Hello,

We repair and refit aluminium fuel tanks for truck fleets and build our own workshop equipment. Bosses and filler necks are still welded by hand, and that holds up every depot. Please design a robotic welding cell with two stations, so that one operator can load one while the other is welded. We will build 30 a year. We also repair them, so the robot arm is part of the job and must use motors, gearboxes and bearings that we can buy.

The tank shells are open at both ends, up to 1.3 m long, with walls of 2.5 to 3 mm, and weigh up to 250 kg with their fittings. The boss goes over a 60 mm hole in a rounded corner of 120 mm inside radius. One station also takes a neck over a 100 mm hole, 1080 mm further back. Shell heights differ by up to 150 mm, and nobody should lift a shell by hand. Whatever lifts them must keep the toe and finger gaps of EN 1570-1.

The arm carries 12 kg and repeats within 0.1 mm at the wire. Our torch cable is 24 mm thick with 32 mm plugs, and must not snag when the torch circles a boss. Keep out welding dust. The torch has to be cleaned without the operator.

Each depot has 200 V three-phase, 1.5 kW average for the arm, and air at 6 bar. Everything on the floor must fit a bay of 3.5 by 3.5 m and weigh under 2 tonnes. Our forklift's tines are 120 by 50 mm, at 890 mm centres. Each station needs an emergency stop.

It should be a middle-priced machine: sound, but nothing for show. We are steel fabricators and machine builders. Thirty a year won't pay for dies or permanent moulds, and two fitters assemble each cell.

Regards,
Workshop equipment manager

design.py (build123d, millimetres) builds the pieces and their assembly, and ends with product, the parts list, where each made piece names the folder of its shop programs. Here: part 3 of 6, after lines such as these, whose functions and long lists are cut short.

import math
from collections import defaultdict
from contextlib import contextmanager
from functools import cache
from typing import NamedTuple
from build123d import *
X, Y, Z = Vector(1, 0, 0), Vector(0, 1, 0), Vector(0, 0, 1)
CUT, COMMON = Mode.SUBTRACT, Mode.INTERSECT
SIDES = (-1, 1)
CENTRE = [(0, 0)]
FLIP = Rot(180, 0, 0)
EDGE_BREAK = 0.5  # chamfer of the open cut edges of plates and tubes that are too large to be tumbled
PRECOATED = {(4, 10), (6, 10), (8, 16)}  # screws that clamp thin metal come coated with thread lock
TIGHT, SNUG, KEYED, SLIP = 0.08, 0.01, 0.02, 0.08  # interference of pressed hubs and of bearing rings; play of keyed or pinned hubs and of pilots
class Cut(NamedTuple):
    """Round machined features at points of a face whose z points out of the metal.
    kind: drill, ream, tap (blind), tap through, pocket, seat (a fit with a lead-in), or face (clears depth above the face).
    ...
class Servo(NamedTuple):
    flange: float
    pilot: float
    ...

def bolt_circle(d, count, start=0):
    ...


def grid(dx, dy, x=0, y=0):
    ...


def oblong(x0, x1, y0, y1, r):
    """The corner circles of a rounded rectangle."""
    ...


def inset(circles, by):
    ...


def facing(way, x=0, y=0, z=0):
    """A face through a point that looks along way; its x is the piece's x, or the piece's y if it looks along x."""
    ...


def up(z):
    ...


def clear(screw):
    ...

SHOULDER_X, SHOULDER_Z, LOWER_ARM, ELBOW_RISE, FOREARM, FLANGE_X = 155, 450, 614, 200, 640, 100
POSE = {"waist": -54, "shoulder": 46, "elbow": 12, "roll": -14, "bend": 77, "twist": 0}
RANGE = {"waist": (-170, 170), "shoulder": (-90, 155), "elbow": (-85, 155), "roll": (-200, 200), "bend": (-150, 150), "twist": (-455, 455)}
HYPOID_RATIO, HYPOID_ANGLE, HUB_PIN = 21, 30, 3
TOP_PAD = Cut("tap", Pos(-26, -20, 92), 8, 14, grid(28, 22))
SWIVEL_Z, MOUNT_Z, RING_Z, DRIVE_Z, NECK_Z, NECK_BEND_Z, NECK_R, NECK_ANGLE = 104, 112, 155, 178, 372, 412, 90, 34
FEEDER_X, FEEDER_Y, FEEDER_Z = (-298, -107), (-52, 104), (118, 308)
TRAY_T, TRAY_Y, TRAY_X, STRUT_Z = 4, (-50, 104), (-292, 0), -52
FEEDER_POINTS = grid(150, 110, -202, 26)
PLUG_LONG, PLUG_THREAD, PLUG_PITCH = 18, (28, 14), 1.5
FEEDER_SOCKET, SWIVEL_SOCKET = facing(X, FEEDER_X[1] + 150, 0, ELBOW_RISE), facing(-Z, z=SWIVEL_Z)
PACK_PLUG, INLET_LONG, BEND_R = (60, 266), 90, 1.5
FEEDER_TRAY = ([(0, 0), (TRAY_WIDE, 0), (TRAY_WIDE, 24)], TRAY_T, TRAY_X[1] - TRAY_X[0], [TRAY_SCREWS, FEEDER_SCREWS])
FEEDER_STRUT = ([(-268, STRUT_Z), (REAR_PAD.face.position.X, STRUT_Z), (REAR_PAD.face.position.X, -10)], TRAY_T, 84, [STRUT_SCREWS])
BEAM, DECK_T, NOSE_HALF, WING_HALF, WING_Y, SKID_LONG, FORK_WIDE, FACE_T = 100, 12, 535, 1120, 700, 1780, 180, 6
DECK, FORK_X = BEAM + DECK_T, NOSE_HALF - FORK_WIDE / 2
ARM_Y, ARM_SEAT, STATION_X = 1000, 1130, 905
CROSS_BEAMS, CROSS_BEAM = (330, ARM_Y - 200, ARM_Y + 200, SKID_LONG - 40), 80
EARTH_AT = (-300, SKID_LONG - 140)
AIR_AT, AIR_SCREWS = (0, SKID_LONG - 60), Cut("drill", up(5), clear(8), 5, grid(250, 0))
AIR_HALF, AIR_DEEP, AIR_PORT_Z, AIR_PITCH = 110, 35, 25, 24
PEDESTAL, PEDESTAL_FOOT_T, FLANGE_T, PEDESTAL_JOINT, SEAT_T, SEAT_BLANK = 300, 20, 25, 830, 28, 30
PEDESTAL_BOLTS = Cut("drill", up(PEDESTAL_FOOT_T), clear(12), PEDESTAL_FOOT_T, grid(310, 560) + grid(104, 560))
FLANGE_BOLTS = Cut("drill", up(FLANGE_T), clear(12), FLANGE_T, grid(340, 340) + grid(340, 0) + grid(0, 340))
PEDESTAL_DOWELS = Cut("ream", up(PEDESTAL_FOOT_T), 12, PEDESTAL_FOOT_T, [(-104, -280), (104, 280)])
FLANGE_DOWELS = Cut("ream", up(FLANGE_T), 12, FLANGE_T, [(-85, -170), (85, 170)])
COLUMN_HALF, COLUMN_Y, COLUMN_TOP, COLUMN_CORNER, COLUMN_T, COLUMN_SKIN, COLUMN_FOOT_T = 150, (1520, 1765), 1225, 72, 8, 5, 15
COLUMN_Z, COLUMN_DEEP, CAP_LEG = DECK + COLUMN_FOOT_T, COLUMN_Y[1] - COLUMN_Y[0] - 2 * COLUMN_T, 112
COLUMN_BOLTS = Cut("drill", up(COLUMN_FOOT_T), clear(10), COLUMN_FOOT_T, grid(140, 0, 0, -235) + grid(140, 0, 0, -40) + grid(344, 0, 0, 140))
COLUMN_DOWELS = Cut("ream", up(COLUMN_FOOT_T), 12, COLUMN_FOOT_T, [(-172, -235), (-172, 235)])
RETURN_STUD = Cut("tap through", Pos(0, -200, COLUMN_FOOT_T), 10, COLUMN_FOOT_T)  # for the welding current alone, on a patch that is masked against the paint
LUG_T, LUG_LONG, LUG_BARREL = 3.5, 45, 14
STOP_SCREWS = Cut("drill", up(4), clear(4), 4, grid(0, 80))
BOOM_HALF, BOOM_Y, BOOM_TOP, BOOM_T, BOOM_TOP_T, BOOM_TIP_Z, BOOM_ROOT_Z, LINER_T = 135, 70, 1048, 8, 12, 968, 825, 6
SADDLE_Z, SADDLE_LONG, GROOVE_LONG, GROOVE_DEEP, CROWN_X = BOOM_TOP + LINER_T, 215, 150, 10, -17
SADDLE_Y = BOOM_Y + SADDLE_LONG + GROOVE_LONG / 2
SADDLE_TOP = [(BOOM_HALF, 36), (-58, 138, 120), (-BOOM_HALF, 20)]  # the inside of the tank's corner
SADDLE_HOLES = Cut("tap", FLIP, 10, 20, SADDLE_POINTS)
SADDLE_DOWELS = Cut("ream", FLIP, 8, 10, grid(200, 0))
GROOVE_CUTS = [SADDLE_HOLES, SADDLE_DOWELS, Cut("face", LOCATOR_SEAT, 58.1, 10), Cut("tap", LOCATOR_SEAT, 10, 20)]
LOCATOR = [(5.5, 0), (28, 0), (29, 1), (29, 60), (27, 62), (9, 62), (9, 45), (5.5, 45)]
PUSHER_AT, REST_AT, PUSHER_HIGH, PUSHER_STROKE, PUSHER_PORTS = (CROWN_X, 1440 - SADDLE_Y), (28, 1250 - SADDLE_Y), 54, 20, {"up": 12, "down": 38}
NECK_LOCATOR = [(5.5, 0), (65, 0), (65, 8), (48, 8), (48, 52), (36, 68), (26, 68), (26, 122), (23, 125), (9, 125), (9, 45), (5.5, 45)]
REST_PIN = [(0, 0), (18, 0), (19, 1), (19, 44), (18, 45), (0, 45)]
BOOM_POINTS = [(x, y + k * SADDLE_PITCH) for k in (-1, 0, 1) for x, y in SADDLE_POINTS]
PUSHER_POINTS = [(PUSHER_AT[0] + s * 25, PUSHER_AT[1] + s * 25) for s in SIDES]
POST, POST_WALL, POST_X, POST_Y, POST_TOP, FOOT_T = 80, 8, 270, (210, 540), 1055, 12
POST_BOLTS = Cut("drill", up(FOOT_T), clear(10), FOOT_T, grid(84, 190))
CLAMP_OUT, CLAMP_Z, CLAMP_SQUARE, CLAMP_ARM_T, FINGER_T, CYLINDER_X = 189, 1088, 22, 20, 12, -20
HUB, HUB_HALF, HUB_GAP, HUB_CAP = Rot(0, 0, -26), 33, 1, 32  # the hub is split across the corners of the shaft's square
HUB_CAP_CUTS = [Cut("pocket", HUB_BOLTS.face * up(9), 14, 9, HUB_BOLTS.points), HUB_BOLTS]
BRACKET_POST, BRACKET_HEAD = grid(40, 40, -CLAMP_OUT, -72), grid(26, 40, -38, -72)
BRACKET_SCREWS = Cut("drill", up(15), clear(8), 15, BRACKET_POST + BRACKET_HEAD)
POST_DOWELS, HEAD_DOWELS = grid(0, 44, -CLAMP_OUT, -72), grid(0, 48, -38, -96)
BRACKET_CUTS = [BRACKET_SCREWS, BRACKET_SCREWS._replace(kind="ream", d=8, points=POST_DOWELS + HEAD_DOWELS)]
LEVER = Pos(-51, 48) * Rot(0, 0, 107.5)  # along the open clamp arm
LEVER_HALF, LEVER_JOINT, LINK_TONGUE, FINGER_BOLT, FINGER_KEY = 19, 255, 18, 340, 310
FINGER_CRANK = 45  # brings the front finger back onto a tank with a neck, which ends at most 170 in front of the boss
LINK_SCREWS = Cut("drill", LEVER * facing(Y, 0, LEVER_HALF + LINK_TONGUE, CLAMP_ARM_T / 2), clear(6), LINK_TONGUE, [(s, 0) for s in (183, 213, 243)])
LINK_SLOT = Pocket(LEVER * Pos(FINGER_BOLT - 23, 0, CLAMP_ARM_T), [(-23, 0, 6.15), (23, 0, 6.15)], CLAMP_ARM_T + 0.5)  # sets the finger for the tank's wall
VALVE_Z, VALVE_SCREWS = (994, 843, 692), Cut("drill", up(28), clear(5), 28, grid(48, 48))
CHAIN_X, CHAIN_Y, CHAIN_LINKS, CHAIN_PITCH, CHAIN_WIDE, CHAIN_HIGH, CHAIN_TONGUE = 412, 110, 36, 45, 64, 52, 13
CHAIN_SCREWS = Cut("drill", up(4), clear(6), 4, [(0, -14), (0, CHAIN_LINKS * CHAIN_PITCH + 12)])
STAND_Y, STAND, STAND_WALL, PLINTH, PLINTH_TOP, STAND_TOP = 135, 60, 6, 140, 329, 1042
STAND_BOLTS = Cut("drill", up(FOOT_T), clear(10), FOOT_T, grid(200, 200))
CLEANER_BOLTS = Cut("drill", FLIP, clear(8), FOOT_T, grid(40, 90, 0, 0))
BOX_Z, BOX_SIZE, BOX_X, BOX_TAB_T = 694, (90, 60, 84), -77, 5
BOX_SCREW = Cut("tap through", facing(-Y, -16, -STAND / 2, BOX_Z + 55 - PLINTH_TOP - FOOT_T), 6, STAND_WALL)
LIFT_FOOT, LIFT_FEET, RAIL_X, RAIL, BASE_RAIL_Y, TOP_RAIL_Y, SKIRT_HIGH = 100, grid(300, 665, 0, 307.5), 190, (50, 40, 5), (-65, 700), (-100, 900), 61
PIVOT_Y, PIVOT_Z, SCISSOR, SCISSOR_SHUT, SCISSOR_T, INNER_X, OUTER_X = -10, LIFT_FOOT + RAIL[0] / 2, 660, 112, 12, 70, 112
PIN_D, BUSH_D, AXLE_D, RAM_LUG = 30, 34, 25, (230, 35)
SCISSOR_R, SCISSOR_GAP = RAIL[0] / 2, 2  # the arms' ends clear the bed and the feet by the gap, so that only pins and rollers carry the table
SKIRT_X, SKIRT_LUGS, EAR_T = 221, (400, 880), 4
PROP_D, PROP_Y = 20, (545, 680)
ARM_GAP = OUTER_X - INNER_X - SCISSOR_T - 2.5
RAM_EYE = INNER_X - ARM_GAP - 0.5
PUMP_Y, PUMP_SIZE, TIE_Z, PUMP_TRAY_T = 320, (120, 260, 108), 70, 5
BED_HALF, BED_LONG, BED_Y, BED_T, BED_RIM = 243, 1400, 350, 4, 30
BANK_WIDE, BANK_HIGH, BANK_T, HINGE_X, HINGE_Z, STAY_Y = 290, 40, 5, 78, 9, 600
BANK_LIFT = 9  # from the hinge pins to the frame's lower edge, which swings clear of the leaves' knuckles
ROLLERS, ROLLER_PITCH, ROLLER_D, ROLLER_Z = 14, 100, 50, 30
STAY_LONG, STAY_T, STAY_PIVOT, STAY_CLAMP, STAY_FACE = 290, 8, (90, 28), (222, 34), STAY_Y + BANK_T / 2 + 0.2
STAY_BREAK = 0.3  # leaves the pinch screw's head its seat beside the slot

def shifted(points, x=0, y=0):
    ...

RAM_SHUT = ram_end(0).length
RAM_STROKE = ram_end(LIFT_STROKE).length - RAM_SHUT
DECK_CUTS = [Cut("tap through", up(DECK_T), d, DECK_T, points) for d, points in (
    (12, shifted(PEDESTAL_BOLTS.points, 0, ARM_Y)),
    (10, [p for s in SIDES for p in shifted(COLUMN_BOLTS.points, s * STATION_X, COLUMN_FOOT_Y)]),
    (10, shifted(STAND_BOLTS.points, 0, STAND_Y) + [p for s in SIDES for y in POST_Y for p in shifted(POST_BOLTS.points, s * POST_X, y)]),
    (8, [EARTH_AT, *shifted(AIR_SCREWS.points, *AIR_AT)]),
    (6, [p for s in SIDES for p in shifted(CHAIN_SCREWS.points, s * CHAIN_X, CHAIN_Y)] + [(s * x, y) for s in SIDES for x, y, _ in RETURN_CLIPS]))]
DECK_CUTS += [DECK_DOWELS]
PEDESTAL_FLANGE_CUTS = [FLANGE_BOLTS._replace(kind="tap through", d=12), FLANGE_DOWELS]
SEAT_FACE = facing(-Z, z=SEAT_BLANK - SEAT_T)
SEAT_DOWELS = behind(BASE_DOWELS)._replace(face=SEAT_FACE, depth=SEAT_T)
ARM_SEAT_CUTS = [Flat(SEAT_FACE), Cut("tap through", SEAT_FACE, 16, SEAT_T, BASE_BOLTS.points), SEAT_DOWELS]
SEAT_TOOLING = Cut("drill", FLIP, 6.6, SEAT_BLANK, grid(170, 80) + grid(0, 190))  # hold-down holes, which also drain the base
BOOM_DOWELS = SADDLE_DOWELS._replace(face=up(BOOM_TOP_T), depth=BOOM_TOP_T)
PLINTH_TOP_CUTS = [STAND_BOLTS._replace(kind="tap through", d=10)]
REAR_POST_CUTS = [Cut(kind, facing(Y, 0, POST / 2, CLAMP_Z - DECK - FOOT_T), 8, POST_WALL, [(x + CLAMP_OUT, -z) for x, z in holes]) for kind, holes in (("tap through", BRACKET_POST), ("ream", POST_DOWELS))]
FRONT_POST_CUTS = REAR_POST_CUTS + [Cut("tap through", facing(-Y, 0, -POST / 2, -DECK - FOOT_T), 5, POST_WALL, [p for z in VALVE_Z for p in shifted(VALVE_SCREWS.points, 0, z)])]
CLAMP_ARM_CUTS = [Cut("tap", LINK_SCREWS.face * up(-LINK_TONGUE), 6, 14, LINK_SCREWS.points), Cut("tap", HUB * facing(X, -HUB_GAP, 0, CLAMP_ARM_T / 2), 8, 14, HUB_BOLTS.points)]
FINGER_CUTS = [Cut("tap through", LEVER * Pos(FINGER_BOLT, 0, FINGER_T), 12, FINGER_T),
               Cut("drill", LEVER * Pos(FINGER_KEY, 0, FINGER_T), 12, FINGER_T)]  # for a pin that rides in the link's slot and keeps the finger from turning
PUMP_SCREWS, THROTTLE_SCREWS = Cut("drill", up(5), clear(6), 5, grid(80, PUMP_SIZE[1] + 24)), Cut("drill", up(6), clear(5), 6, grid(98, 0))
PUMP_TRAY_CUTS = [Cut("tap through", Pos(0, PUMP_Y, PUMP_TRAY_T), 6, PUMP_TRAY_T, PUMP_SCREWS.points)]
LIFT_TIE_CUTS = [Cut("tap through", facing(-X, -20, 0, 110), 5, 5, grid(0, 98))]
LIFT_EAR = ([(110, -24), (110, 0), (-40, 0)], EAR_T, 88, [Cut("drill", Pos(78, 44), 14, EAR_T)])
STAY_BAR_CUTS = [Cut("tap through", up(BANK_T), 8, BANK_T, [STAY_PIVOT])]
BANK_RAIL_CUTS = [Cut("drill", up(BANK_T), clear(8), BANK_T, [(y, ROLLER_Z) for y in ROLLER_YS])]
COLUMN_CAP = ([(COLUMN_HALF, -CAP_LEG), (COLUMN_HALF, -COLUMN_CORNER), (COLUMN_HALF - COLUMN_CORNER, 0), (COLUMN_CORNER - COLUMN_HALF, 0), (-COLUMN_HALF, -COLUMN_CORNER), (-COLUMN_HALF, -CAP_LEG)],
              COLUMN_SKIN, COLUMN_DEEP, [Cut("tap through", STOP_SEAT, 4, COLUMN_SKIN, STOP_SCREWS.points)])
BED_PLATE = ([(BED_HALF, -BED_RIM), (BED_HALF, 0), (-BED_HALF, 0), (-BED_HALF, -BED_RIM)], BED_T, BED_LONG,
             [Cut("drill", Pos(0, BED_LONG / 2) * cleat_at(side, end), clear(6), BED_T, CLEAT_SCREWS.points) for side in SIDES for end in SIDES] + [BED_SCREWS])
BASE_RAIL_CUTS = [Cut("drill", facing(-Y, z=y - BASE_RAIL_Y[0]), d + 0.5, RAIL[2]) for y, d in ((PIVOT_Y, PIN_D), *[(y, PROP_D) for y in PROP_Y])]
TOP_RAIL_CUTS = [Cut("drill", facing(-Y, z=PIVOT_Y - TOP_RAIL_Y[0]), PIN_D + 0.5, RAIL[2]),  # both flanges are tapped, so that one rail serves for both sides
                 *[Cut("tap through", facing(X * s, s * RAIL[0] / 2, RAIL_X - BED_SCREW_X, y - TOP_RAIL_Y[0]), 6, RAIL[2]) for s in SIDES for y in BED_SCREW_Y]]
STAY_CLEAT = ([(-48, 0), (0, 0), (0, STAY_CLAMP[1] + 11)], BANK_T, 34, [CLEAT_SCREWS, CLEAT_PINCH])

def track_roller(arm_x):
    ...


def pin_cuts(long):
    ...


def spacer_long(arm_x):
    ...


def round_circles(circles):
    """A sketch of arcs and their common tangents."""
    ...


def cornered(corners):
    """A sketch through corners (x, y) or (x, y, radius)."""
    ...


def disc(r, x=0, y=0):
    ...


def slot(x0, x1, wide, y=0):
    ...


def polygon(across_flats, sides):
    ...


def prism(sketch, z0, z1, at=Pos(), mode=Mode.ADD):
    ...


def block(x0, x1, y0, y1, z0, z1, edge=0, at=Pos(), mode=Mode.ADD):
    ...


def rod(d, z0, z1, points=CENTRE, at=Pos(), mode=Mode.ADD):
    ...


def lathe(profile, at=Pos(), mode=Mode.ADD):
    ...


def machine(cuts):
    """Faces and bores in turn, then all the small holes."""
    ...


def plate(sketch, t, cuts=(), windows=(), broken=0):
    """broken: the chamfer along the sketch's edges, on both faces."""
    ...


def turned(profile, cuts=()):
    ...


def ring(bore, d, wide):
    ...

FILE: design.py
def make_torch_drive():
    with BuildPart() as drive:
        lathe([(0, DRIVE_Z - 18), (8, DRIVE_Z - 18), (8, DRIVE_Z), (29, DRIVE_Z), (29, 190), (33, 196), (33, 214), (31, 216), (33, 218), (33, 240), (30, 320), (24, 326), (24, 350), (17, 354), (16, NECK_Z), (0, NECK_Z)])
        block(-33, 33, -40, 32, 232, 322, 12)  # feed roll housing
        prism(cornered([(-36, 240, 4), (-64, 246, 8), (-72, 300, 20), (-36, 326, 4)]), -26, 26, facing(X))  # pull motor
        block(-14, 14, 26, 37, 222, 256, 3)  # keypad
        rod(7, 36, 38.5, grid(12, 16), facing(Y, z=239))
        rod(7, 30, 35, at=facing(X, z=205))  # clamp screw
        rod(10, 226, 246, [(16, -48)])  # knob for the rolls' pressure
        rod(7, 328, 349, bolt_circle(48, 12))  # grip ribs of the neck nut
    return drive.part


def make_torch_lid():
    with BuildPart() as lid:
        prism(round_circles(oblong(-27, 19, 246, 309, 6)), 33, 38, facing(X))
        fillet(lid.faces().sort_by(Axis.X)[-1].edges(), 3)
        prism(round_circles(oblong(-21, 3, 253, 302, 4)), 36.5, 38, facing(X), CUT)  # window over the rolls
    return lid.part


NOZZLE_AT = Pos(0, -NECK_R, NECK_BEND_Z) * Rot(NECK_ANGLE, 0, 0) * Pos(0, NECK_R, 16)


def make_torch_neck():
    with BuildPart() as neck:
        lathe([(0, NECK_Z), (14, NECK_Z), (14, NECK_Z + 14), (9, NECK_Z + 24), (9, NECK_BEND_Z), (0, NECK_BEND_Z)])
        revolve(up(NECK_BEND_Z) * disc(9), Axis((0, -NECK_R, NECK_BEND_Z), X), NECK_ANGLE)
        rod(18, -16, 0, at=NOZZLE_AT)
    return neck.part


def make_gas_nozzle():
    return turned([(0, 0), (12.5, 0), (12.5, 8), (11.5, 9), (12.5, 10), (12.5, 24), (11.5, 25), (11.5, 62), (8.5, 76), (7, 76), (9, 60), (9, 40), (3, 40), (3, 74), (0, 76)])


def make_feeder_case():
    (x0, x1), (y0, y1), (z0, z1) = FEEDER_X, FEEDER_Y, FEEDER_Z
    side = facing(Y, (x0 + x1) / 2, y1, (z0 + z1) / 2)
    with BuildPart() as case:
        block(x0, x1, y0, y1, z0, z1)
        chamfer(case.edges(), 12)
        extrude(side * round_circles(oblong(-82, 82, -82, 56, 10)), 8, taper=25)  # door
        extrude(side * up(8) * cornered([(-52, -90), (52, -90), (52, 36, 44), (-52, 36, 44)]), -5, taper=30, mode=CUT)  # recess round the motor cap
        prism(round_circles(oblong(-76, 76, 59, 81, 3)), 0, 2, side)  # panel under the door
        for x in (-56, 0, 56):
            rod(9, x - 22, x + 22, at=facing(X, (x0 + x1) / 2, y1 - 5, z0 + 6))  # hinge
        lathe([(0, 0), (35, 0), (30, 42, 4), (0, 42)], side * Pos(4, -6))  # motor cap
        door_screws = grid(134, 108, 0, -14)
        rod(13, 4, 8, door_screws, side, CUT)
        rod(8, 3, 7, door_screws, side)
        block(x1 - 3, x1, y0 + 16, y1 - 16, 162, z1 - 16, mode=CUT)
    return case.part


def make_feeder_front():
    """The front panel, with the torch connector and the plug of the hose pack."""
    front = facing(X, FEEDER_X[1])
    with BuildPart() as panel:
        block(FEEDER_X[1] - 3, FEEDER_X[1] + 1, FEEDER_Y[0] + 16, FEEDER_Y[1] - 16, 162, FEEDER_Z[1] - 16)
        lathe([(0, 0), (30, 0), (30, 40), (22, 44), (22, 72), (25, 74), (25, 110), (22, 112), (22, 150), (0, 150)], front * Pos(0, ELBOW_RISE))
        lathe([(0, 0), (24, 0), (24, 36), (20, 38), (20, 92), (16, 96), (0, 96)], front * Pos(*PACK_PLUG))
        rod(30, 0, 46, [(-12, 272)], front)
        for y, out in ((-12, 32), (PACK_PLUG[0], 48)):
            lathe([(0, 0), (10, 0), (10, 22), (16, 22), (16, 38, 3), (0, 38)], Pos(FEEDER_X[1] + out, y, PACK_PLUG[1]))  # clamp knobs
        strap = Pos(FEEDER_X[1] + 62, PACK_PLUG[0] + 19, PACK_PLUG[1]) * Rot(0, -30, 0)
        block(-3, 3, -1, 1, -84, 0, at=strap)
        rod(24, -5, 5, at=strap * facing(X, z=-92))  # dust cap on its strap
        machine([Cut("drill", FEEDER_SOCKET, *PLUG_THREAD)])
    return panel.part


def make_feeder_latch():
    with BuildPart() as latch:
        block(-16, 16, -22, 22, 0, 5)
        block(-11, 11, -14, 22, 3, 11, 3)
    return latch.part


def make_feeder_inlet():
    return turned([(0, 0), (13, 0), (13, 14), (9, 18), (9, INLET_LONG - 4), (7, INLET_LONG), (0, INLET_LONG)])


def make_feeder_foot():
    floor = TOP_PAD.face.position.Z + TRAY_T
    with BuildPart() as foot:
        block(FEEDER_X[0] + 8, FEEDER_X[1] - 4, FEEDER_Y[0] + 8, FEEDER_Y[1] - 6, floor, FEEDER_Z[0], 3)
        rod(6, floor, floor + 14, FEEDER_POINTS, mode=CUT)
        rod(11, -1, 4, grid(110, 0, 26, 11), facing(X, FEEDER_X[1] - 4, 0, floor))  # screw heads
    return foot.part


def folded(path, t, length, cuts=(), broken=0):
    """Sheet of thickness t, bent at an inside radius of 1.5 t along a path in (x, z) that turns left, with the metal to its left; it runs from y = 0 to length.
    broken: the chamfer along the blank's edges, on both faces."""
    points = [Vector(*p) for p in path]
    lefts = [(b - a).normalized().rotate(Axis.Z, 90) for a, b in zip(points, points[1:])]
    inner = [p + (a + b) * (t / (1 + a.dot(b))) for p, a, b in zip(points, lefts[:1] + lefts, lefts + lefts[-1:])]
    rounded = lambda line, r: [(p.X, p.Y, r) if 0 < k < len(line) - 1 else (p.X, p.Y) for k, p in enumerate(line)]
    with BuildPart() as sheet:
        prism(cornered(rounded(points, (BEND_R + 1) * t) + rounded(inner, BEND_R * t)[::-1]), -length, 0, facing(-Y))
        if broken:
            tips = [Vector(p.X, length / 2, p.Y) for p in (points[0], points[-1], inner[0], inner[-1])]
            chamfer(sheet.faces().filter_by(Plane.XZ).edges() + [sheet.edges().sort_by_distance(tip)[0] for tip in tips], broken)
        machine(cuts)
    return sheet.part


def make_feeder_tray():
    return folded(*FEEDER_TRAY)


def make_feeder_strut():
    return folded(*FEEDER_STRUT)


def make_feeder_web():
    top, foot = TOP_PAD.face.position.Z, STRUT_Z + TRAY_T
    return plate(cornered([(-262, foot), (-125, foot), (-215, top), (-262, top)]), TRAY_T, windows=[cornered([(-232, foot + 26, 5), (-168, foot + 26, 5), (-232, top - 18, 5)])])


# ---------------------------------------------------------------- skid, pedestal, columns and cantilevers
def box_tube(wide, high, wall, length, cuts=(), broken=0):
    outside = oblong(-wide / 2, wide / 2, -high / 2, high / 2, 1.5 * wall)
    return plate(round_circles(outside) - round_circles(inset(outside, wall)), length, cuts, broken=broken)


def rectangle(x0, x1, y0, y1):
    return cornered([(x0, y0), (x1, y0), (x1, y1), (x0, y1)])


def pad(wide, long, r=5):
    return round_circles(oblong(-wide / 2, wide / 2, -long / 2, long / 2, r))


def gusset(wide, high, t):
    return plate(cornered([(8, 0), (wide, 0), (wide, 10), (6, high), (0, high), (0, 8)]), t)


def make_deck_plate():
    half = [(NOSE_HALF, 0), (NOSE_HALF, WING_Y), (WING_HALF, WING_Y, 2), (WING_HALF, SKID_LONG, 2)]
    return plate(cornered(half + [(-x, *rest) for x, *rest in half[::-1]]), DECK_T, DECK_CUTS, broken=EDGE_BREAK)


def make_fork_tube():
    return box_tube(FORK_WIDE, BEAM, 5, SKID_LONG - FACE_T, broken=EDGE_BREAK)


def make_skid_face():
    half = [(292, 15), (292, 0), (NOSE_HALF, 0), (NOSE_HALF, BEAM)]
    mouths = [Pos(s * FORK_X, 52) * pad(166, 74, 3) for s in SIDES]
    return plate(cornered(half + [(-x, y) for x, y in half[::-1]]) - mouths, FACE_T, broken=EDGE_BREAK)


def make_cross_beam():
    return box_tube(CROSS_BEAM, CROSS_BEAM, 4, 2 * FORK_X - FORK_WIDE)


def make_wing_beam():
    return box_tube(BEAM, BEAM, 4, WING_HALF - NOSE_HALF, broken=EDGE_BREAK)


def make_wing_tie():
    return box_tube(BEAM, BEAM, 4, SKID_LONG - WING_Y - 2 * BEAM)


def make_pedestal_foot():
    return plate(pad(370, 620), PEDESTAL_FOOT_T, [PEDESTAL_BOLTS, PEDESTAL_DOWELS], [disc(110)], broken=EDGE_BREAK)


def make_pedestal_tube():
    return box_tube(PEDESTAL, PEDESTAL, 8, PEDESTAL_JOINT - FLANGE_T - DECK - PEDESTAL_FOOT_T)


def make_pedestal_flange():
    return plate(pad(376, 376), FLANGE_T, PEDESTAL_FLANGE_CUTS, [disc(110)], broken=EDGE_BREAK)


def make_riser_flange():
    return plate(pad(376, 376), FLANGE_T, [FLANGE_BOLTS, FLANGE_DOWELS], [disc(110)], broken=EDGE_BREAK)


def make_riser_tube():
    return box_tube(PEDESTAL, PEDESTAL, 8, ARM_SEAT - PEDESTAL_JOINT - FLANGE_T - SEAT_T)


def seat_blank():
    return plate(pad(320, 320), SEAT_BLANK)


def make_arm_seat():
    with BuildPart() as seat:
        add(seat_blank())
        machine([SEAT_TOOLING, *ARM_SEAT_CUTS])
        chamfer([edge for face in seat.faces().sort_by(SortBy.AREA)[-2:] for edge in face.outer_wire().edges()], EDGE_BREAK)
    return seat.part


def make_column_foot():
    return plate(pad(384, 540), COLUMN_FOOT_T, [COLUMN_BOLTS, COLUMN_DOWELS, RETURN_STUD], [disc(50, 0, 140)], broken=EDGE_BREAK)


def make_column_plate():
    high = COLUMN_TOP - COLUMN_Z
    half = [(COLUMN_HALF, 0), (COLUMN_HALF, high - COLUMN_CORNER), (COLUMN_HALF - COLUMN_CORNER, high)]
    return plate(cornered(half + [(-x, y) for x, y in half[::-1]]), COLUMN_T, broken=EDGE_BREAK)


def make_column_side():
    return plate(rectangle(0, COLUMN_DEEP, 0, COLUMN_TOP - CAP_LEG - COLUMN_Z), COLUMN_SKIN, broken=EDGE_BREAK)


def make_column_cap():
    return folded(*COLUMN_CAP)


def make_column_gusset():
    return gusset(260, 165, 12)


def make_cantilever_side():
    front, rear, top = BOOM_Y + BOOM_T, COLUMN_Y[0], BOOM_TOP - BOOM_TOP_T
    return plate(cornered([(0, BOOM_TIP_Z - top), (rear - front, BOOM_ROOT_Z - top), (rear - front, 0), (0, 0)]), BOOM_T, broken=EDGE_BREAK)


def make_cantilever_end():
    return plate(rectangle(-BOOM_HALF, BOOM_HALF, BOOM_TIP_Z - BOOM_TOP + BOOM_TOP_T, 0), BOOM_T)


def cantilever_plate(t, dowel_holes):
    holes = [disc(clear(10) / 2, *p) for p in [*BOOM_POINTS, REST_AT]] + [disc(clear(8) / 2, *p) for p in PUSHER_POINTS]
    return plate(rectangle(-BOOM_HALF, BOOM_HALF, BOOM_Y - SADDLE_Y, COLUMN_Y[0] - SADDLE_Y), t, [dowel_holes], holes, broken=EDGE_BREAK)


def make_cantilever_top():
    return cantilever_plate(BOOM_TOP_T, BOOM_DOWELS)


def make_saddle_liner():
    return cantilever_plate(LINER_T, Cut("drill", up(LINER_T), clear(8), LINER_T, SADDLE_DOWELS.points))


def saddle(long, lower, cuts):
    """Left bare, like its liner: the welding current returns through both to the cantilever."""
    with BuildPart() as piece:
        prism(cornered([(-BOOM_HALF, 0), (BOOM_HALF, 0), *[(x, z - lower, *r) for x, z, *r in SADDLE_TOP]]), -long / 2, long / 2, facing(-Y))
        machine(cuts)
    return piece.part


def make_saddle():
    return saddle(SADDLE_LONG, 0, [SADDLE_HOLES])


def make_locator_saddle():
    return saddle(GROOVE_LONG, GROOVE_DEEP, GROOVE_CUTS)


def make_locator():
    return turned(LOCATOR)


def make_neck_locator():
    return turned(NECK_LOCATOR)


def make_rest_pin():
    return turned(REST_PIN, [SADDLE_HOLES._replace(points=CENTRE)])


def make_locator_cylinder():
    with BuildPart() as cylinder:
        extrude(pad(70, 70, 8), PUSHER_HIGH)
        rod(5, 0, PUSHER_HIGH, grid(20, 68) + grid(68, 36), mode=CUT)  # switch grooves
        for z in PUSHER_PORTS.values():
            rod(12, -1, 18, at=facing(-X, -35, 0, z))
            rod(11, 0, 18, at=facing(-Y, -46, 0, z))  # elbow fittings
        rod(50, 8, 20 + PUSHER_STROKE, mode=CUT)
        rod(20.1, 20, PUSHER_HIGH, mode=CUT)
        rod(8, 0, 16, shifted(PUSHER_POINTS, -PUSHER_AT[0], -PUSHER_AT[1]), mode=CUT)
    return cylinder.part


def make_locator_piston():
    return turned([(0, 8), (24.95, 8), (24.95, 20), (10, 20), (10, PUSHER_HIGH + 8), (5, PUSHER_HIGH + 8), (5, PUSHER_HIGH - 12), (0, PUSHER_HIGH - 12)])


def make_air_unit():
    """Its manifold carries the lock-out cock, the filter regulator, the dump valve and the neck locator's valve"""
    with BuildPart() as unit:
        extrude(pad(2 * AIR_HALF + 54, 2 * AIR_DEEP - 10), AIR_SCREWS.depth)
        block(-AIR_HALF, AIR_HALF, -AIR_DEEP, AIR_DEEP, 2, 46, 2)
        block(-105, -65, -25, 25, 44, 110, 3)
        rod(32, 108, 135, [(-85, 0)])
        lathe([(0, 44), (27, 44), (27, 170), (18, 178), (18, 210, 3), (0, 210)], Pos(-34, 0))
        block(0, 70, -AIR_DEEP + 3, AIR_DEEP - 3, 44, 175, 3)
        block(76, AIR_HALF - 3, -AIR_DEEP + 3, AIR_DEEP - 3, 44, 95, 2)
        machine([AIR_SCREWS])
    return unit.part


def make_cable_lug():
    """Its palm lies on z = 0, and its cable leaves along -y."""
    with BuildPart() as lug:
        extrude(round_circles(oblong(-11, 11, -22, 12, 5)), LUG_T)
        rod(LUG_BARREL, 18, LUG_LONG, at=facing(-Y, z=LUG_BARREL / 2 + 0.5))
        rod(10.5, 0, LUG_T, mode=CUT)
    return lug.part


def make_stop_box():
    with BuildPart() as box:
        extrude(pad(66, 68), 30)
        extrude(pad(24, 92), 4)
        machine([STOP_SCREWS])
    return box.part


def make_stop_box_lid():
    with BuildPart() as lid:
        prism(pad(66, 68), 30, 56)
        fillet(lid.faces().sort_by(Axis.Z)[-1].edges(), 3)
    return lid.part


def make_emergency_stop_button():
    return turned([(0, 56), (14, 56), (14, 72), (20, 74), (20, 84, 4), (0, 87)])


# ---------------------------------------------------------------- posts, clamps and valves
def make_post_foot():
    return plate(pad(120, 230), FOOT_T, [POST_BOLTS], [disc(15)])


def make_front_post():
    return box_tube(POST, POST, POST_WALL, POST_TOP - 5 - DECK - FOOT_T, FRONT_POST_CUTS)


def make_rear_post():
    return box_tube(POST, POST, POST_WALL, POST_TOP - 5 - DECK - FOOT_T, REAR_POST_CUTS)


def make_post_cap():
    return plate(pad(POST - 4, POST - 4, 7), 5)


def make_post_gusset():
    return gusset(70, 155, 12)


def make_clamp_bracket():
    return plate(cornered([(-CLAMP_OUT - 36, -108), (-140, -108), (-110, -130), (-10, -130), (-10, -36), (-CLAMP_OUT - 36, -36)]), BRACKET_SCREWS.depth, BRACKET_CUTS)


def make_clamp_head():
    """The toggle's housing; the arm's shaft is the y axis."""
    with BuildPart() as head:
        prism(cornered([(-71, -142), (32, -142), (32, 59, 10), (-34, 59, 10), (-50, -10, 30), (-71, -30)]), -POST / 2, POST / 2, facing(-Y))
        block(-72, 33, -41, 41, -112, -110, mode=CUT)
        block(-70, 31, -39, 39, -112, -110)
        rod(32.1, -POST / 2, POST / 2, at=facing(-Y), mode=CUT)
        rod(56.2, -15.1, 15.1, at=facing(-Y), mode=CUT)
        rod(8, -POST / 2, POST / 2, BRACKET_HEAD, facing(-Y), CUT)
        for s in SIDES:
            rod(8 + KEYED, s * POST / 2, s * (POST / 2 - 12), HEAD_DOWELS, facing(-Y), CUT)
        rod(11, -4, 8, at=facing(-X, -44, 0, 16))  # stop screw of the opening angle
        for s in SIDES:
            plug = facing(Y * s, 16, s * POST / 2, -124)
            rod(15, -1.5, 0, at=plug, mode=CUT)
            prism(polygon(6, 6), -6, 0, plug, CUT)  # plug over the toggle's hand release
    return head.part


def make_clamp_cylinder():
    with BuildPart() as cylinder:
        at = Pos(CYLINDER_X, 0)
        prism(pad(104, 104, 8), -163, -142, at)
        prism(pad(90, 90, 22), -281, -163, at)
        prism(pad(104, 104, 8), -306, -281, at)
        rod(9, -281, -163, grid(86, 86), at)
    return cylinder.part


def make_clamp_sensor():
    """The switch cassette, strapped round the head."""
    with BuildPart() as sensor:
        block(32, 46, -50, 30, -82, -36, 4)
        block(-85, -71, -50, 30, -82, -36, 4)
        block(-80, 40, -46, -POST / 2, -74, -68)
    return sensor.part


def make_clamp_shaft():
    with BuildPart() as shaft:
        end = POST / 2 + 1 + CLAMP_ARM_T
        rod(32, -POST / 2, POST / 2 + 1)
        rod(56, -15, 15)  # crank of the toggle
        prism(pad(CLAMP_SQUARE, CLAMP_SQUARE, 3), POST / 2, end, HUB * Rot(0, 0, 45))
    return shaft.part


def hub_jaw(side):
    """The parting face of one half of the hub, with its vee."""
    corner = CLAMP_SQUARE / math.sqrt(2)
    return [(side * HUB_GAP, side * HUB_HALF), (side * HUB_GAP, side * (corner - HUB_GAP)), (side * corner, 0, 2), (side * HUB_GAP, side * (HUB_GAP - corner)), (side * HUB_GAP, -side * HUB_HALF)]


def make_clamp_arm():
    hub = [(-17, -HUB_HALF + 2, 12), *hub_jaw(-1)]
    lever = [(0, -LEVER_HALF, 12), (LEVER_JOINT, -LEVER_HALF), (LEVER_JOINT, LEVER_HALF), (-36, LEVER_HALF, 12)]
    outline = [(*tuple((frame * Pos(x, y)).position)[:2], *r) for frame, corners in ((HUB, hub), (LEVER, lever)) for x, y, *r in corners]
    return plate(cornered(outline), CLAMP_ARM_T, CLAMP_ARM_CUTS, broken=EDGE_BREAK)


def make_hub_cap():
    return plate(cornered([*hub_jaw(1), (HUB_CAP, -HUB_HALF, 9), (HUB_CAP, HUB_HALF, 9)]), CLAMP_ARM_T, HUB_CAP_CUTS)


def make_slotted_link():
    h, end = LEVER_HALF, FINGER_BOLT + LEVER_HALF
    outline = [(170, h), (LEVER_JOINT, h), (LEVER_JOINT, -h), (end, -h, h - 1), (end, h, h - 1), (290, h), (265, h + LINK_TONGUE), (170, h + LINK_TONGUE)]
    return plate(LEVER * cornered(outline), CLAMP_ARM_T, [LINK_SCREWS, LINK_SLOT])


def make_clamp_finger():
    return plate(cornered([(-34, 462, 2), (-47, 479, 2), (-200, 366, 40), (-152, 290, 5), (-114, 302, 5), (-137, 374, 30)]), FINGER_T, FINGER_CUTS)


def make_finger_spacer():
    """It stands between the front clamp's link and finger."""
    return plate(LEVER * slot(FINGER_KEY, FINGER_BOLT, 32), FINGER_CRANK, windows=[LEVER * disc(clear(12) / 2, FINGER_BOLT), LEVER * disc(6.15, FINGER_KEY)])


def make_valve_body():
    with BuildPart() as body:
        extrude(pad(62, 62, 7), VALVE_SCREWS.depth)
        lathe([(0, 28), (27, 28), (25, 44, 4), (16, 48), (0, 48)])
        machine([VALVE_SCREWS])
        rod(12.1, 30, 48, mode=CUT)
        rod(36.2, 19.9, 30.1, mode=CUT)
    return body.part


def make_valve_spool():
    with BuildPart() as spool:
        lathe([(0, 20), (18, 20), (18, 30), (6, 30), (6, 48.2), (16, 48.2), (15, 68, 4), (0, 68)])
        rod(8, 0, 50, at=facing(X, z=59))
    return spool.part


def make_valve_grip():
    return turned([(0, 50), (5, 50), (8.5, 102, 6), (0, 102)])


def make_valve_silencer():
    return turned([(0, 0), (8, 0), (8, 6), (6.5, 6), (5.5, 22, 2), (0, 22)])


def make_elbow_fitting():
    """It stands on z = 0; the hose leaves along +x."""
    with BuildPart() as fitting:
        prism(polygon(17, 6), 0, 7)
        block(-8, 8, -8, 8, 7, 26, 3)
        rod(12, 0, 10)
        rod(15, 0, 24, at=facing(X, z=17))
    return fitting.part


def make_cable_chain():
    long = CHAIN_LINKS * CHAIN_PITCH
    back = [p for k in range(CHAIN_LINKS, 0, -1) for y in [k * CHAIN_PITCH] for p in ((y, CHAIN_HIGH - 6), (y - 7, CHAIN_HIGH - 6), (y - 7, CHAIN_HIGH), (y - CHAIN_PITCH, CHAIN_HIGH))]
    tongue = [(-18, 9), (0, 9), (0, 4), (6, 4), (6, 12), (-18, 12)]  # for the ties at each mouth
    with BuildPart() as chain:
        prism(cornered([(0, 0), (long, 0), *back]), -CHAIN_WIDE / 2, CHAIN_WIDE / 2, facing(X))
        block(-20, 20, -26, long + 24, 0, 4)
        block(6 - CHAIN_WIDE / 2, CHAIN_WIDE / 2 - 6, 0, long, 6, CHAIN_HIGH - 10, mode=CUT)
        for s in SIDES:
            for outline in (tongue, [(long - y, z) for y, z in tongue]):
                prism(cornered(outline), s * CHAIN_TONGUE - 4, s * CHAIN_TONGUE + 4, facing(X))
        for point in CHAIN_SCREWS.points:
            prism(slot(-3, 3, CHAIN_SCREWS.d), 0, 4, Pos(*point) * Rot(0, 0, 90), mode=CUT)
    return chain.part


# ---------------------------------------------------------------- torch cleaner (from the top of its stand) and trolley
def make_stand_foot():
    return plate(pad(250, 250, 12), FOOT_T, [STAND_BOLTS], [disc(15)])


def make_plinth_tube():
    return box_tube(PLINTH, PLINTH, 4, PLINTH_TOP - DECK - 2 * FOOT_T)


def make_plinth_top():
    return plate(pad(250, 250, 12), FOOT_T, PLINTH_TOP_CUTS)


def make_stand_tube():
    return box_tube(STAND, STAND, STAND_WALL, STAND_TOP - PLINTH_TOP - 2 * FOOT_T, [BOX_SCREW])


def make_stand_gusset():
    return gusset(56, 295, 5)


def make_stand_head():
    return plate(pad(80, 116), FOOT_T, [CLEANER_BOLTS])


def make_catch_box():
    return box_tube(*BOX_SIZE[:2], 2, BOX_SIZE[2])


def make_catch_box_floor():
    return plate(pad(*BOX_SIZE[:2], 3), 2)


def make_catch_box_tab():
    return plate(round_circles(oblong(-40, 12, -15, 15, 4)), BOX_TAB_T, windows=[disc(clear(6) / 2)])


def make_cleaner_case():
    with BuildPart() as case:
        prism(cornered([(-69, 0), (38, 0), (46, 24), (58, 24), (58, 324), (-31, 324), (-31, 282), (-69, 282)]), -110, 54, facing(-Y))
        block(-203, -111, -35, 70, 107, 232, 2)  # sprayer
        block(-205, -111, -37, 72, 228, 281, 2)
        block(-126, -60, -20, 70, 0, 84, 3)  # valve box
        block(-170, -60, 10, 60, 84, 110)
        block(50, 146, -10, 80, 292, 312, 2)  # wire cutter
        block(61, 125, -20, 60, 305, 339, 9)
        block(50, 143, -20, 70, 258, 272)
        rod(8, 140, 162, at=facing(X, 0, 0, 264))
        block(147, 207, -60, 8, -16, 73, 4)  # box for wire ends
        block(150, 204, -57, 5, -12, 73, mode=CUT)
        prism(cornered([(50, 42), (152, 42), (152, 6), (158, 6), (158, 48), (50, 48)]), 40, 70)
        rod(16, 282, 302, [(-60, 0), (-41, 0)])  # setting knobs
        for x, y, z in ((-179, 37, 250), (-140, 37, 250), (-124, 35, 172), (48, 54, 306), (50, 54, 46)):
            head = facing(-Y, x, -y, z)
            rod(10, -1, 5, at=head)
            prism(polygon(5, 6), 2, 5, head, CUT)  # screws of the covers
        rod(8, 0, 14, CLEANER_BOLTS.points, mode=CUT)
    return case.part


def make_sprayer_bracket():
    with BuildPart() as bracket:
        prism(cornered([(-111, 110), (-69, 110), (-69, 280), (-88, 301), (-111, 301)]), -9, 36, facing(-Y))
    return bracket.part


def make_spray_cup():
    return turned([(0, 0), (34, 0), (34, 6), (38, 6), (38, 9), (35, 9), (35, 28, 3), (24, 30), (22, 36), (13, 36), (13, 6), (0, 6)])


def make_reamer_guard():
    with BuildPart() as guard:
        block(58, 143, -35, 70, 193, 258)
    return guard.part


def make_reamer_chute():
    with BuildPart() as chute:
        prism(cornered([(58, 89), (146, 89), (146, 74), (168, 74), (168, 88), (143, 106), (143, 193), (58, 193)]), -40, 36, facing(-Y))
        prism(cornered([(58, 89), (146, 89), (146, 74), (168, 74), (168, 88), (143, 106), (72, 138), (58, 138)]), 36, 42, facing(-Y))  # front cheek
    return chute.part


def make_nozzle_vice():
    with BuildPart() as vice:
        block(58, 143, -36, 70, 272, 292, 2)
    return vice.part


def make_reamer_slide():
    with BuildPart() as slide:
        block(58, 139, -34, 40, 60, 89, 1)
        block(99, 101, -34, -24, 60, 89, mode=CUT)
    return slide.part


def make_reamer_motor():
    with BuildPart() as motor:
        lathe([(0, -88), (23, -88, 3), (23, -4), (28, 0), (28, 60), (0, 60)])
        prism(pad(58, 58, 8), 4, 18)
        rod(6, -84, 24, grid(40, 40))  # tie rods
        prism(pad(50, 50, 6), -86, -78)
    return motor.part


def make_trolley_frame():
    with BuildPart() as frame:
        block(240, 900, 0, 360, 180, 240, 5)
        block(240, 780, 0, 360, 790, 832, 5)
        block(740, 840, 110, 170, 200, 1160, 5)
        block(400, 450, 110, 150, 820, 1000, 4)
        block(440, 480, 160, 200, 230, 800, 4)
        block(850, 900, 0, 360, 100, 190, 5)
        for y in (20, 300):
            block(430, 490, y + 4, y + 36, 60, 190)
            rod(125, y, y + 40, at=facing(Y, 460, 0, 62.5))  # castors
    return frame.part


def make_trolley_wheel():
    return turned([(0, 0), (30, 0), (30, 6), (125, 6, 14), (125, 52, 14), (92, 52), (86, 40), (26, 40), (22, 52), (0, 52)])


def make_spool_case():
    with BuildPart() as case:
        lathe([(0, 0), (160, 0, 10), (160, 54), (163, 55), (163, 61), (160, 62), (158, 116, 14), (70, 116), (66, 112), (44, 112), (40, 126), (22, 126), (22, 132, 2), (0, 132)])
        for angle in (60, 240):
            block(156, 170, -16, 16, 36, 80, 3, Rot(0, 0, angle))  # latch and hinge of the lid
    return case.part


# ---------------------------------------------------------------- scissor lifts and roller banks
def channel(ends, cuts):
    """Its back lies on y = 0, and it opens toward +y."""
    high, flange, t = RAIL
    return plate(rectangle(-high / 2, high / 2, 0, flange), ends[1] - ends[0], cuts, [rectangle(t - high / 2, high / 2 - t, t, flange)])


def make_lift_foot():
    return box_tube(80, 80, 4, LIFT_FOOT - EAR_T)


def make_lift_ear():
    return folded(*LIFT_EAR)


def make_base_rail():
    return channel(BASE_RAIL_Y, BASE_RAIL_CUTS)


def make_top_rail():
    return channel(TOP_RAIL_Y, TOP_RAIL_CUTS)


def make_lift_end_bar():
    return plate(rectangle(-RAIL_X, RAIL_X, -RAIL[0] / 2, RAIL[0] / 2), FACE_T, broken=EDGE_BREAK)


def make_lift_tie():
    return box_tube(40, 40, 5, 220, LIFT_TIE_CUTS)


def make_floor_tie():
    """Its hole takes an M10 floor anchor."""
    return plate(rectangle(-30, 30, -80, 0), 8, windows=[disc(6, 0, -45)], broken=EDGE_BREAK)


def make_table_end_bar():
    return plate(rectangle(-SKIRT_X - FACE_T, SKIRT_X + FACE_T, -RAIL[0] / 2, RAIL[0] / 2), FACE_T, broken=EDGE_BREAK)


def make_skirt_lug():
    return plate(rectangle(RAIL_X, SKIRT_X, -20, 20), FACE_T)


def make_lift_skirt():
    return plate(rectangle(*TOP_RAIL_Y, RAIL[0] / 2 - SKIRT_HIGH, RAIL[0] / 2), FACE_T, windows=[disc(19, PIVOT_Y)], broken=EDGE_BREAK)


def make_pump_tray():
    return plate(rectangle(-PUMP_SIZE[0] / 2, PUMP_SIZE[0] / 2, LIFT_FEET[0][1] - 10, LIFT_FEET[1][1] + 10), PUMP_TRAY_T, PUMP_TRAY_CUTS, broken=EDGE_BREAK)

def make_inner_scissor_arm():
    outline = [(0, 0, SCISSOR_R + SCISSOR_GAP), (SCISSOR, 0, SCISSOR_R - SCISSOR_GAP)]
    return plate(round_circles(outline), SCISSOR_T, windows=[disc(BUSH_D / 2 - 0.05), disc(BUSH_D / 2 - 0.05, SCISSOR / 2), disc(AXLE_D / 2 + 0.1, SCISSOR)], broken=EDGE_BREAK)


def make_outer_scissor_arm():
    outline = [(0, -SCISSOR_GAP / 2, SCISSOR_R - SCISSOR_GAP / 2), (SCISSOR, 0, SCISSOR_R - SCISSOR_GAP), (RAM_LUG[0] + 100, 105, -80), (*RAM_LUG, 26), (RAM_LUG[0] - 100, 105, -80)]
    return plate(round_circles(outline), SCISSOR_T, windows=[disc(BUSH_D / 2 - 0.05), disc(PIN_D / 2 + 0.15, SCISSOR / 2), disc(PIN_D / 2 + 0.15, *RAM_LUG), disc(AXLE_D / 2 + 0.1, SCISSOR)], broken=EDGE_BREAK)


def make_frame_pin():
    return plate(disc(PIN_D / 2), 2 * RAIL_X, pin_cuts(2 * RAIL_X))


def make_prop_bar():
    return plate(disc(PROP_D / 2), 2 * RAIL_X, pin_cuts(2 * RAIL_X))


def make_scissor_pin():
    return plate(disc(PIN_D / 2), 2 * (OUTER_X + SCISSOR_T), pin_cuts(2 * (OUTER_X + SCISSOR_T)))


def make_track_axle():
    return plate(disc(AXLE_D / 2), 2 * (RAIL_X - RAIL[2] - 1))


def make_upper_track_roller():
    return turned(track_roller(INNER_X))


def make_lower_track_roller():
    return turned(track_roller(OUTER_X))


def make_long_spacer():
    return ring(PIN_D + 0.4, 38, spacer_long(INNER_X))


def make_short_spacer():
    return ring(PIN_D + 0.4, 38, spacer_long(OUTER_X))


def make_arm_spacer():
    return ring(PIN_D + 0.4, 38, ARM_GAP)


def make_scissor_bush():
    return turned([(PIN_D / 2 + 0.12, 0), (BUSH_D / 2, 0), (BUSH_D / 2, SCISSOR_T), (21, SCISSOR_T), (21, SCISSOR_T + 1.8), (PIN_D / 2 + 0.12, SCISSOR_T + 1.8)])


def make_ram_barrel():
    """Along z from its eye, whose axis is x."""
    with BuildPart() as ram:
        rod(50, 20, 80 + RAM_STROKE)
        rod(48, -RAM_EYE, RAM_EYE, at=facing(X))
        rod(PIN_D + 0.1, -RAM_EYE, RAM_EYE, at=facing(X), mode=CUT)
        rod(40, 35, 60 + RAM_STROKE, mode=CUT)
        rod(25.1, 60, 80 + RAM_STROKE, mode=CUT)
    return ram.part


def make_ram_rod():
    with BuildPart() as ram:
        rod(39.9, 35, 60)
        rod(25, 60, RAM_SHUT)
        rod(46, -20, 20, at=facing(X, z=RAM_SHUT))
        rod(PIN_D + 0.1, -20, 20, at=facing(X, z=RAM_SHUT), mode=CUT)
    return ram.part


def make_lift_pump():
    """The air motor and the valves lie on the oil tank"""
    wide, long, high = PUMP_SIZE
    with BuildPart() as pump:
        extrude(pad(wide - 16, long + 48), PUMP_SCREWS.depth)
        block(-wide / 2, wide / 2, -long / 2, long / 2, 2, 56, 4)
        rod(76, 30 - long / 2, long / 2 - 10, at=facing(Y, z=high - 38))
        machine([PUMP_SCREWS])
    return pump.part


def make_lowering_valve():
    """It hangs on the front of the lift's tie, z toward the front."""
    with BuildPart() as valve:
        block(-60, 60, -18, 18, 0, THROTTLE_SCREWS.depth)
        block(-36, 36, -24, 18, 4, 60, 6)
        rod(14, 30, 110, at=facing(X, 0, 0, 42))  # spindle that sets the speed
        machine([THROTTLE_SCREWS])
    return valve.part


def make_bed_plate():
    return folded(*BED_PLATE, broken=EDGE_BREAK)


def make_bed_end():
    half, r = BED_HALF - BED_T, BEND_R * BED_T
    return plate(cornered([(-half, -BED_RIM), (half, -BED_RIM), (half, -BED_T, r), (-half, -BED_T, r)]), BED_T, broken=EDGE_BREAK)


def make_hinge_leaf():
    """The leaf on the bed; the pin is the y axis."""
    with BuildPart() as leaf:
        block(-42, 0, -35, 35, -HINGE_Z, 4 - HINGE_Z)
        rod(16, -35, 35, at=facing(Y))
        block(-12, 10, -15.3, 15.3, -10, 10, mode=CUT)
        rod(8, -35, 35, at=facing(Y), mode=CUT)
    return leaf.part


def make_hinge_knuckle():
    with BuildPart() as leaf:
        block(-4, 0, -15, 15, 0, 40)
        block(-4, 0, -35, 35, 10, 40)
        rod(16, -15, 15, at=facing(Y))
        rod(8.1, -15, 15, at=facing(Y), mode=CUT)
    return leaf.part


def make_bank_rail():
    return plate(rectangle(-BED_LONG / 2, BED_LONG / 2, BANK_LIFT, BANK_LIFT + BANK_HIGH), BANK_T, BANK_RAIL_CUTS, broken=EDGE_BREAK)


def make_bank_bar():
    return plate(rectangle(BANK_T, BANK_WIDE - BANK_T, BANK_LIFT, BANK_LIFT + BANK_HIGH), BANK_T)


def make_stay_bar():
    return plate(rectangle(BANK_T, BANK_WIDE - BANK_T, BANK_LIFT, BANK_LIFT + BANK_HIGH), BANK_T, STAY_BAR_CUTS)


def make_slotted_stay():
    return plate(slot(0, STAY_LONG, 24) - [disc(4.2), slot(50, STAY_LONG, 8.4)], STAY_T, broken=STAY_BREAK)


def make_roller_shell():
    a, b, r = 22, BANK_WIDE - 22, ROLLER_D / 2
    return turned([(6.05, a + 3), (17, a + 3), (17, a), (r - 2, a), (r, a + 2), (r, b - 2), (r - 2, b), (17, b), (17, b - 3), (6.05, b - 3)])


def make_roller_axle():
    """With its bearing shields and spacers."""
    end = [(0, BANK_T + 14), (4, BANK_T + 14), (4, BANK_T), (9, BANK_T), (9, 17), (16, 20), (16, 24.8), (6, 24.8)]
    return turned(end + [(r, BANK_WIDE - z) for r, z in end[::-1]])


def make_stay_cleat():
    return folded(*STAY_CLEAT)


# ---------------------------------------------------------------- putting it together
PLACES, BODIES = defaultdict(list), defaultdict(list, frame=[])
JOINS, JOINTS, LOOPS, COUPLES, DRIVES, STOPS, ORDER = [], [], [], [], [], [], []
BENCHES = [ORDER]
NAMED = {}  # copies that the wiring refers to

BASE = Pos(0, ARM_Y, ARM_SEAT) * Rot(0, 0, -90)
TURRET = BASE * Rot(0, 0, POSE["waist"])
LOWER = TURRET * Pos(SHOULDER_X, 0, SHOULDER_Z) * Rot(0, POSE["shoulder"], 0)
ELBOW = LOWER * up(LOWER_ARM) * Rot(0, -POSE["elbow"], 0)
FORE = ELBOW * Pos(FOREARM, 0, ELBOW_RISE) * Rot(POSE["roll"], 0, 0)
WRIST = FORE * Rot(0, POSE["bend"], 0)
CROSS = WRIST * facing(Y) * Rot(0, 0, HYPOID_ANGLE)
TOOL = WRIST * facing(X) * Rot(0, 0, POSE["twist"])


def spot(frame, x=0, y=0, z=0):
    return list((frame * Pos(x, y, z)).position)


def along(frame, way=Z):
    return (frame * Pos(*way)).position - frame.position


def copy(piece, at, body="frame"):
    PLACES[piece].append(at)
    BODIES[body].append(f"{piece}-{len(PLACES[piece])}")
    return BODIES[body][-1]


def step(names, way=Z, travel=100, **how):
    BENCHES[-1].append({"put": list(names), **(how or {"from": list(way), "travel": travel})})
    return names


def join(kind, name, *others):
    JOINS.extend([name, other, kind] for other in others)


def fit(piece, at, body="frame", way=None, travel=100, **joins):
    """Puts one copy in a step of its own, from its own +z unless another way is given, and joins it: weld=[copies], press=[copies]."""
    name = copy(piece, at, body)
    step([name], along(at) if way is None else way, travel)
    for kind, others in joins.items():
        join(kind, name, *others)
    return name


def screws(frame, cut, d, length, body="frame", round_by=()):
    """round_by: further moves, where something stands over the screws' heads."""
    face = frame * cut.face
    detour = {"path": [list(move) for move in (along(face) * (length + 2), *round_by)]} if round_by else {}
    piece = f"Screw M{d}x{length}" + " with thread lock" * ((d, length) in PRECOATED)
    return step([copy(piece, face * Pos(*p), body) for p in cut.points], along(face), length + 2, **detour)


def dowels(frame, cut, length, proud, host, body="frame"):
    """Pins that are pressed into the host, and stand proud of the cut's face by so much."""
    face = frame * cut.face
    pins = step([copy(f"Dowel {cut.d}x{length}", face * Pos(*p, proud - length), body) for p in cut.points], along(face), length + 20)
    join("press", host, *pins)


def pin_pair(frame, cut, length, proud, host, diamond, sunk):
    """A round pin, and a diamond pin that locates across their line only, so that an error of their pitch doesn't jam them."""
    (x0, y0), (x1, y1) = cut.points
    dowels(frame, cut._replace(points=cut.points[:1]), length, proud, host)
    at = frame * cut.face * Pos(x1, y1, -sunk) * Rot(0, 0, 90 + math.degrees(math.atan2(y1 - y0, x1 - x0)))
    fit(f"Diamond pin {diamond}", at, travel=44, press=[host])


@contextmanager
def aside(name, way=Z, travel=300, **how):
    """A group that is built on a bench of its own and then put in place."""
    BENCHES.append([])
    yield
    steps = BENCHES.pop()
    BENCHES[-1].append({"group": name, "steps": steps})
    step(["@" + name], way, travel, **how)


def joint(name, on, moves, frame, way=Z, kind="hinge", **more):
    JOINTS.append({"name": name, "type": kind, "on": on, "moves": moves, "at": spot(frame), "axis": list(along(frame, way)), **more})


def axis(name, on, moves, frame, way, motor, rated, peak, speed, **more):
    joint(name, on, moves, frame, way, range=[end - POSE[name] for end in RANGE[name]])
    DRIVES.append({"joint": name, "by": motor[:2], "rated": rated, "peak": peak, "speed": speed, "brake": True, **more})


def servo(size, name, seat, body, clock=0, shaft=0, socket=0, travel=60):
    """Stator, rotor, brake and encoder on a seat. clock turns the motor, shaft its rotor, socket its encoder."""
    at = seat * FLIP * Rot(0, 0, clock)
    joint(f"{name} rotor", body, f"{name} rotor", at)
    parts = [copy(f"{size} servo stator", at, body), copy(f"{size} servo rotor", seat * FLIP * Rot(0, 0, shaft), f"{name} rotor"),
             copy(f"{size} servo brake", at, body), copy(f"{size} servo encoder", at * Rot(0, 0, socket), body)]
    NAMED[name] = parts
    return step(parts, along(seat), travel)


def reducer(name, case, carrier, shaft, way):
    """case, carrier and shaft: the place and body of each part."""
    return step([copy(f"{name} reducer {part}", *where) for part, where in (("case", case), ("carrier", carrier), ("input", shaft))], way, 80)


def bearing(number, at, inner, outer, way=None, travel=40):
    return step([copy(f"Bearing {number} inner", at, inner), copy(f"Bearing {number} outer", at, outer)], along(at) if way is None else way, travel)


def couple(follows, drive, *between, **how):
    COUPLES.append({"follows": follows, "drive": drive, "between": list(between), **how})


def flange_screws(frame, unit, length, body):
    """The screws through a motor's ears or a reducer's flange."""
    thick, d, points = (unit.ear, unit.screw, unit.holes) if isinstance(unit, Servo) else (unit.flange, unit.case_screw, unit.case_holes)
    return screws(frame, Cut("drill", up(thick), d, thick, points), d, length, body)


def build_skid():
    deck = fit("Deck plate", up(BEAM))
    forks = [fit("Fork tube", facing(Y, s * FORK_X, FACE_T, BEAM / 2), way=-Z, weld=[deck]) for s in SIDES]
    fit("Skid face", facing(-Y, y=FACE_T), weld=[deck, *forks])
    for y in CROSS_BEAMS:
        fit("Cross beam", facing(X, FORK_WIDE / 2 - FORK_X, y, BEAM - CROSS_BEAM / 2), way=-Z, weld=[deck, *forks])
    for s, fork in zip(SIDES, forks):
        beams = [fit("Wing beam", facing(X * s, s * NOSE_HALF, y, BEAM / 2), way=-Z, weld=[deck, fork]) for y in (WING_Y + BEAM / 2, SKID_LONG - BEAM / 2)]
        fit("Wing tie", facing(Y, s * (WING_HALF - BEAM / 2), WING_Y + BEAM, BEAM / 2), way=-Z, weld=[deck, *beams])
    at = Pos(0, ARM_Y)
    pin_pair(at, PEDESTAL_DOWELS._replace(face=up(DECK)), 24, 13, deck, "12x22", DECK_T)
    with aside("pedestal"):
        foot = fit("Pedestal foot", at * up(DECK))
        tube = fit("Pedestal tube", at * up(DECK + PEDESTAL_FOOT_T), weld=[foot])
        flange = fit("Pedestal flange", at * up(PEDESTAL_JOINT - FLANGE_T), weld=[tube])
    screws(at * up(DECK), PEDESTAL_BOLTS, 12, 35)
    pin_pair(place_of(flange), FLANGE_DOWELS, 40, 20, flange, "12x22", DECK_T)
    with aside("riser"):
        foot = fit("Riser flange", at * up(PEDESTAL_JOINT))
        tube = fit("Riser tube", at * up(PEDESTAL_JOINT + FLANGE_T), weld=[foot])
        seat = fit("Arm seat", BASE * SEAT_FACE.inverse(), way=Z, weld=[tube])
    screws(at * up(PEDESTAL_JOINT), FLANGE_BOLTS, 12, 50)
    pin_pair(place_of(seat), SEAT_DOWELS, 40, 15, seat, "12x22", DECK_T)
    fit("Air unit", Pos(*AIR_AT, DECK))
    screws(Pos(*AIR_AT, DECK), AIR_SCREWS, 8, 16)
    fit("Earth stud", Pos(*EARTH_AT, DECK), travel=20)
    for s in SIDES:
        at = Pos(s * CHAIN_X, CHAIN_Y, DECK)
        fit("Cable chain", at)
        screws(at, CHAIN_SCREWS, 6, 12)
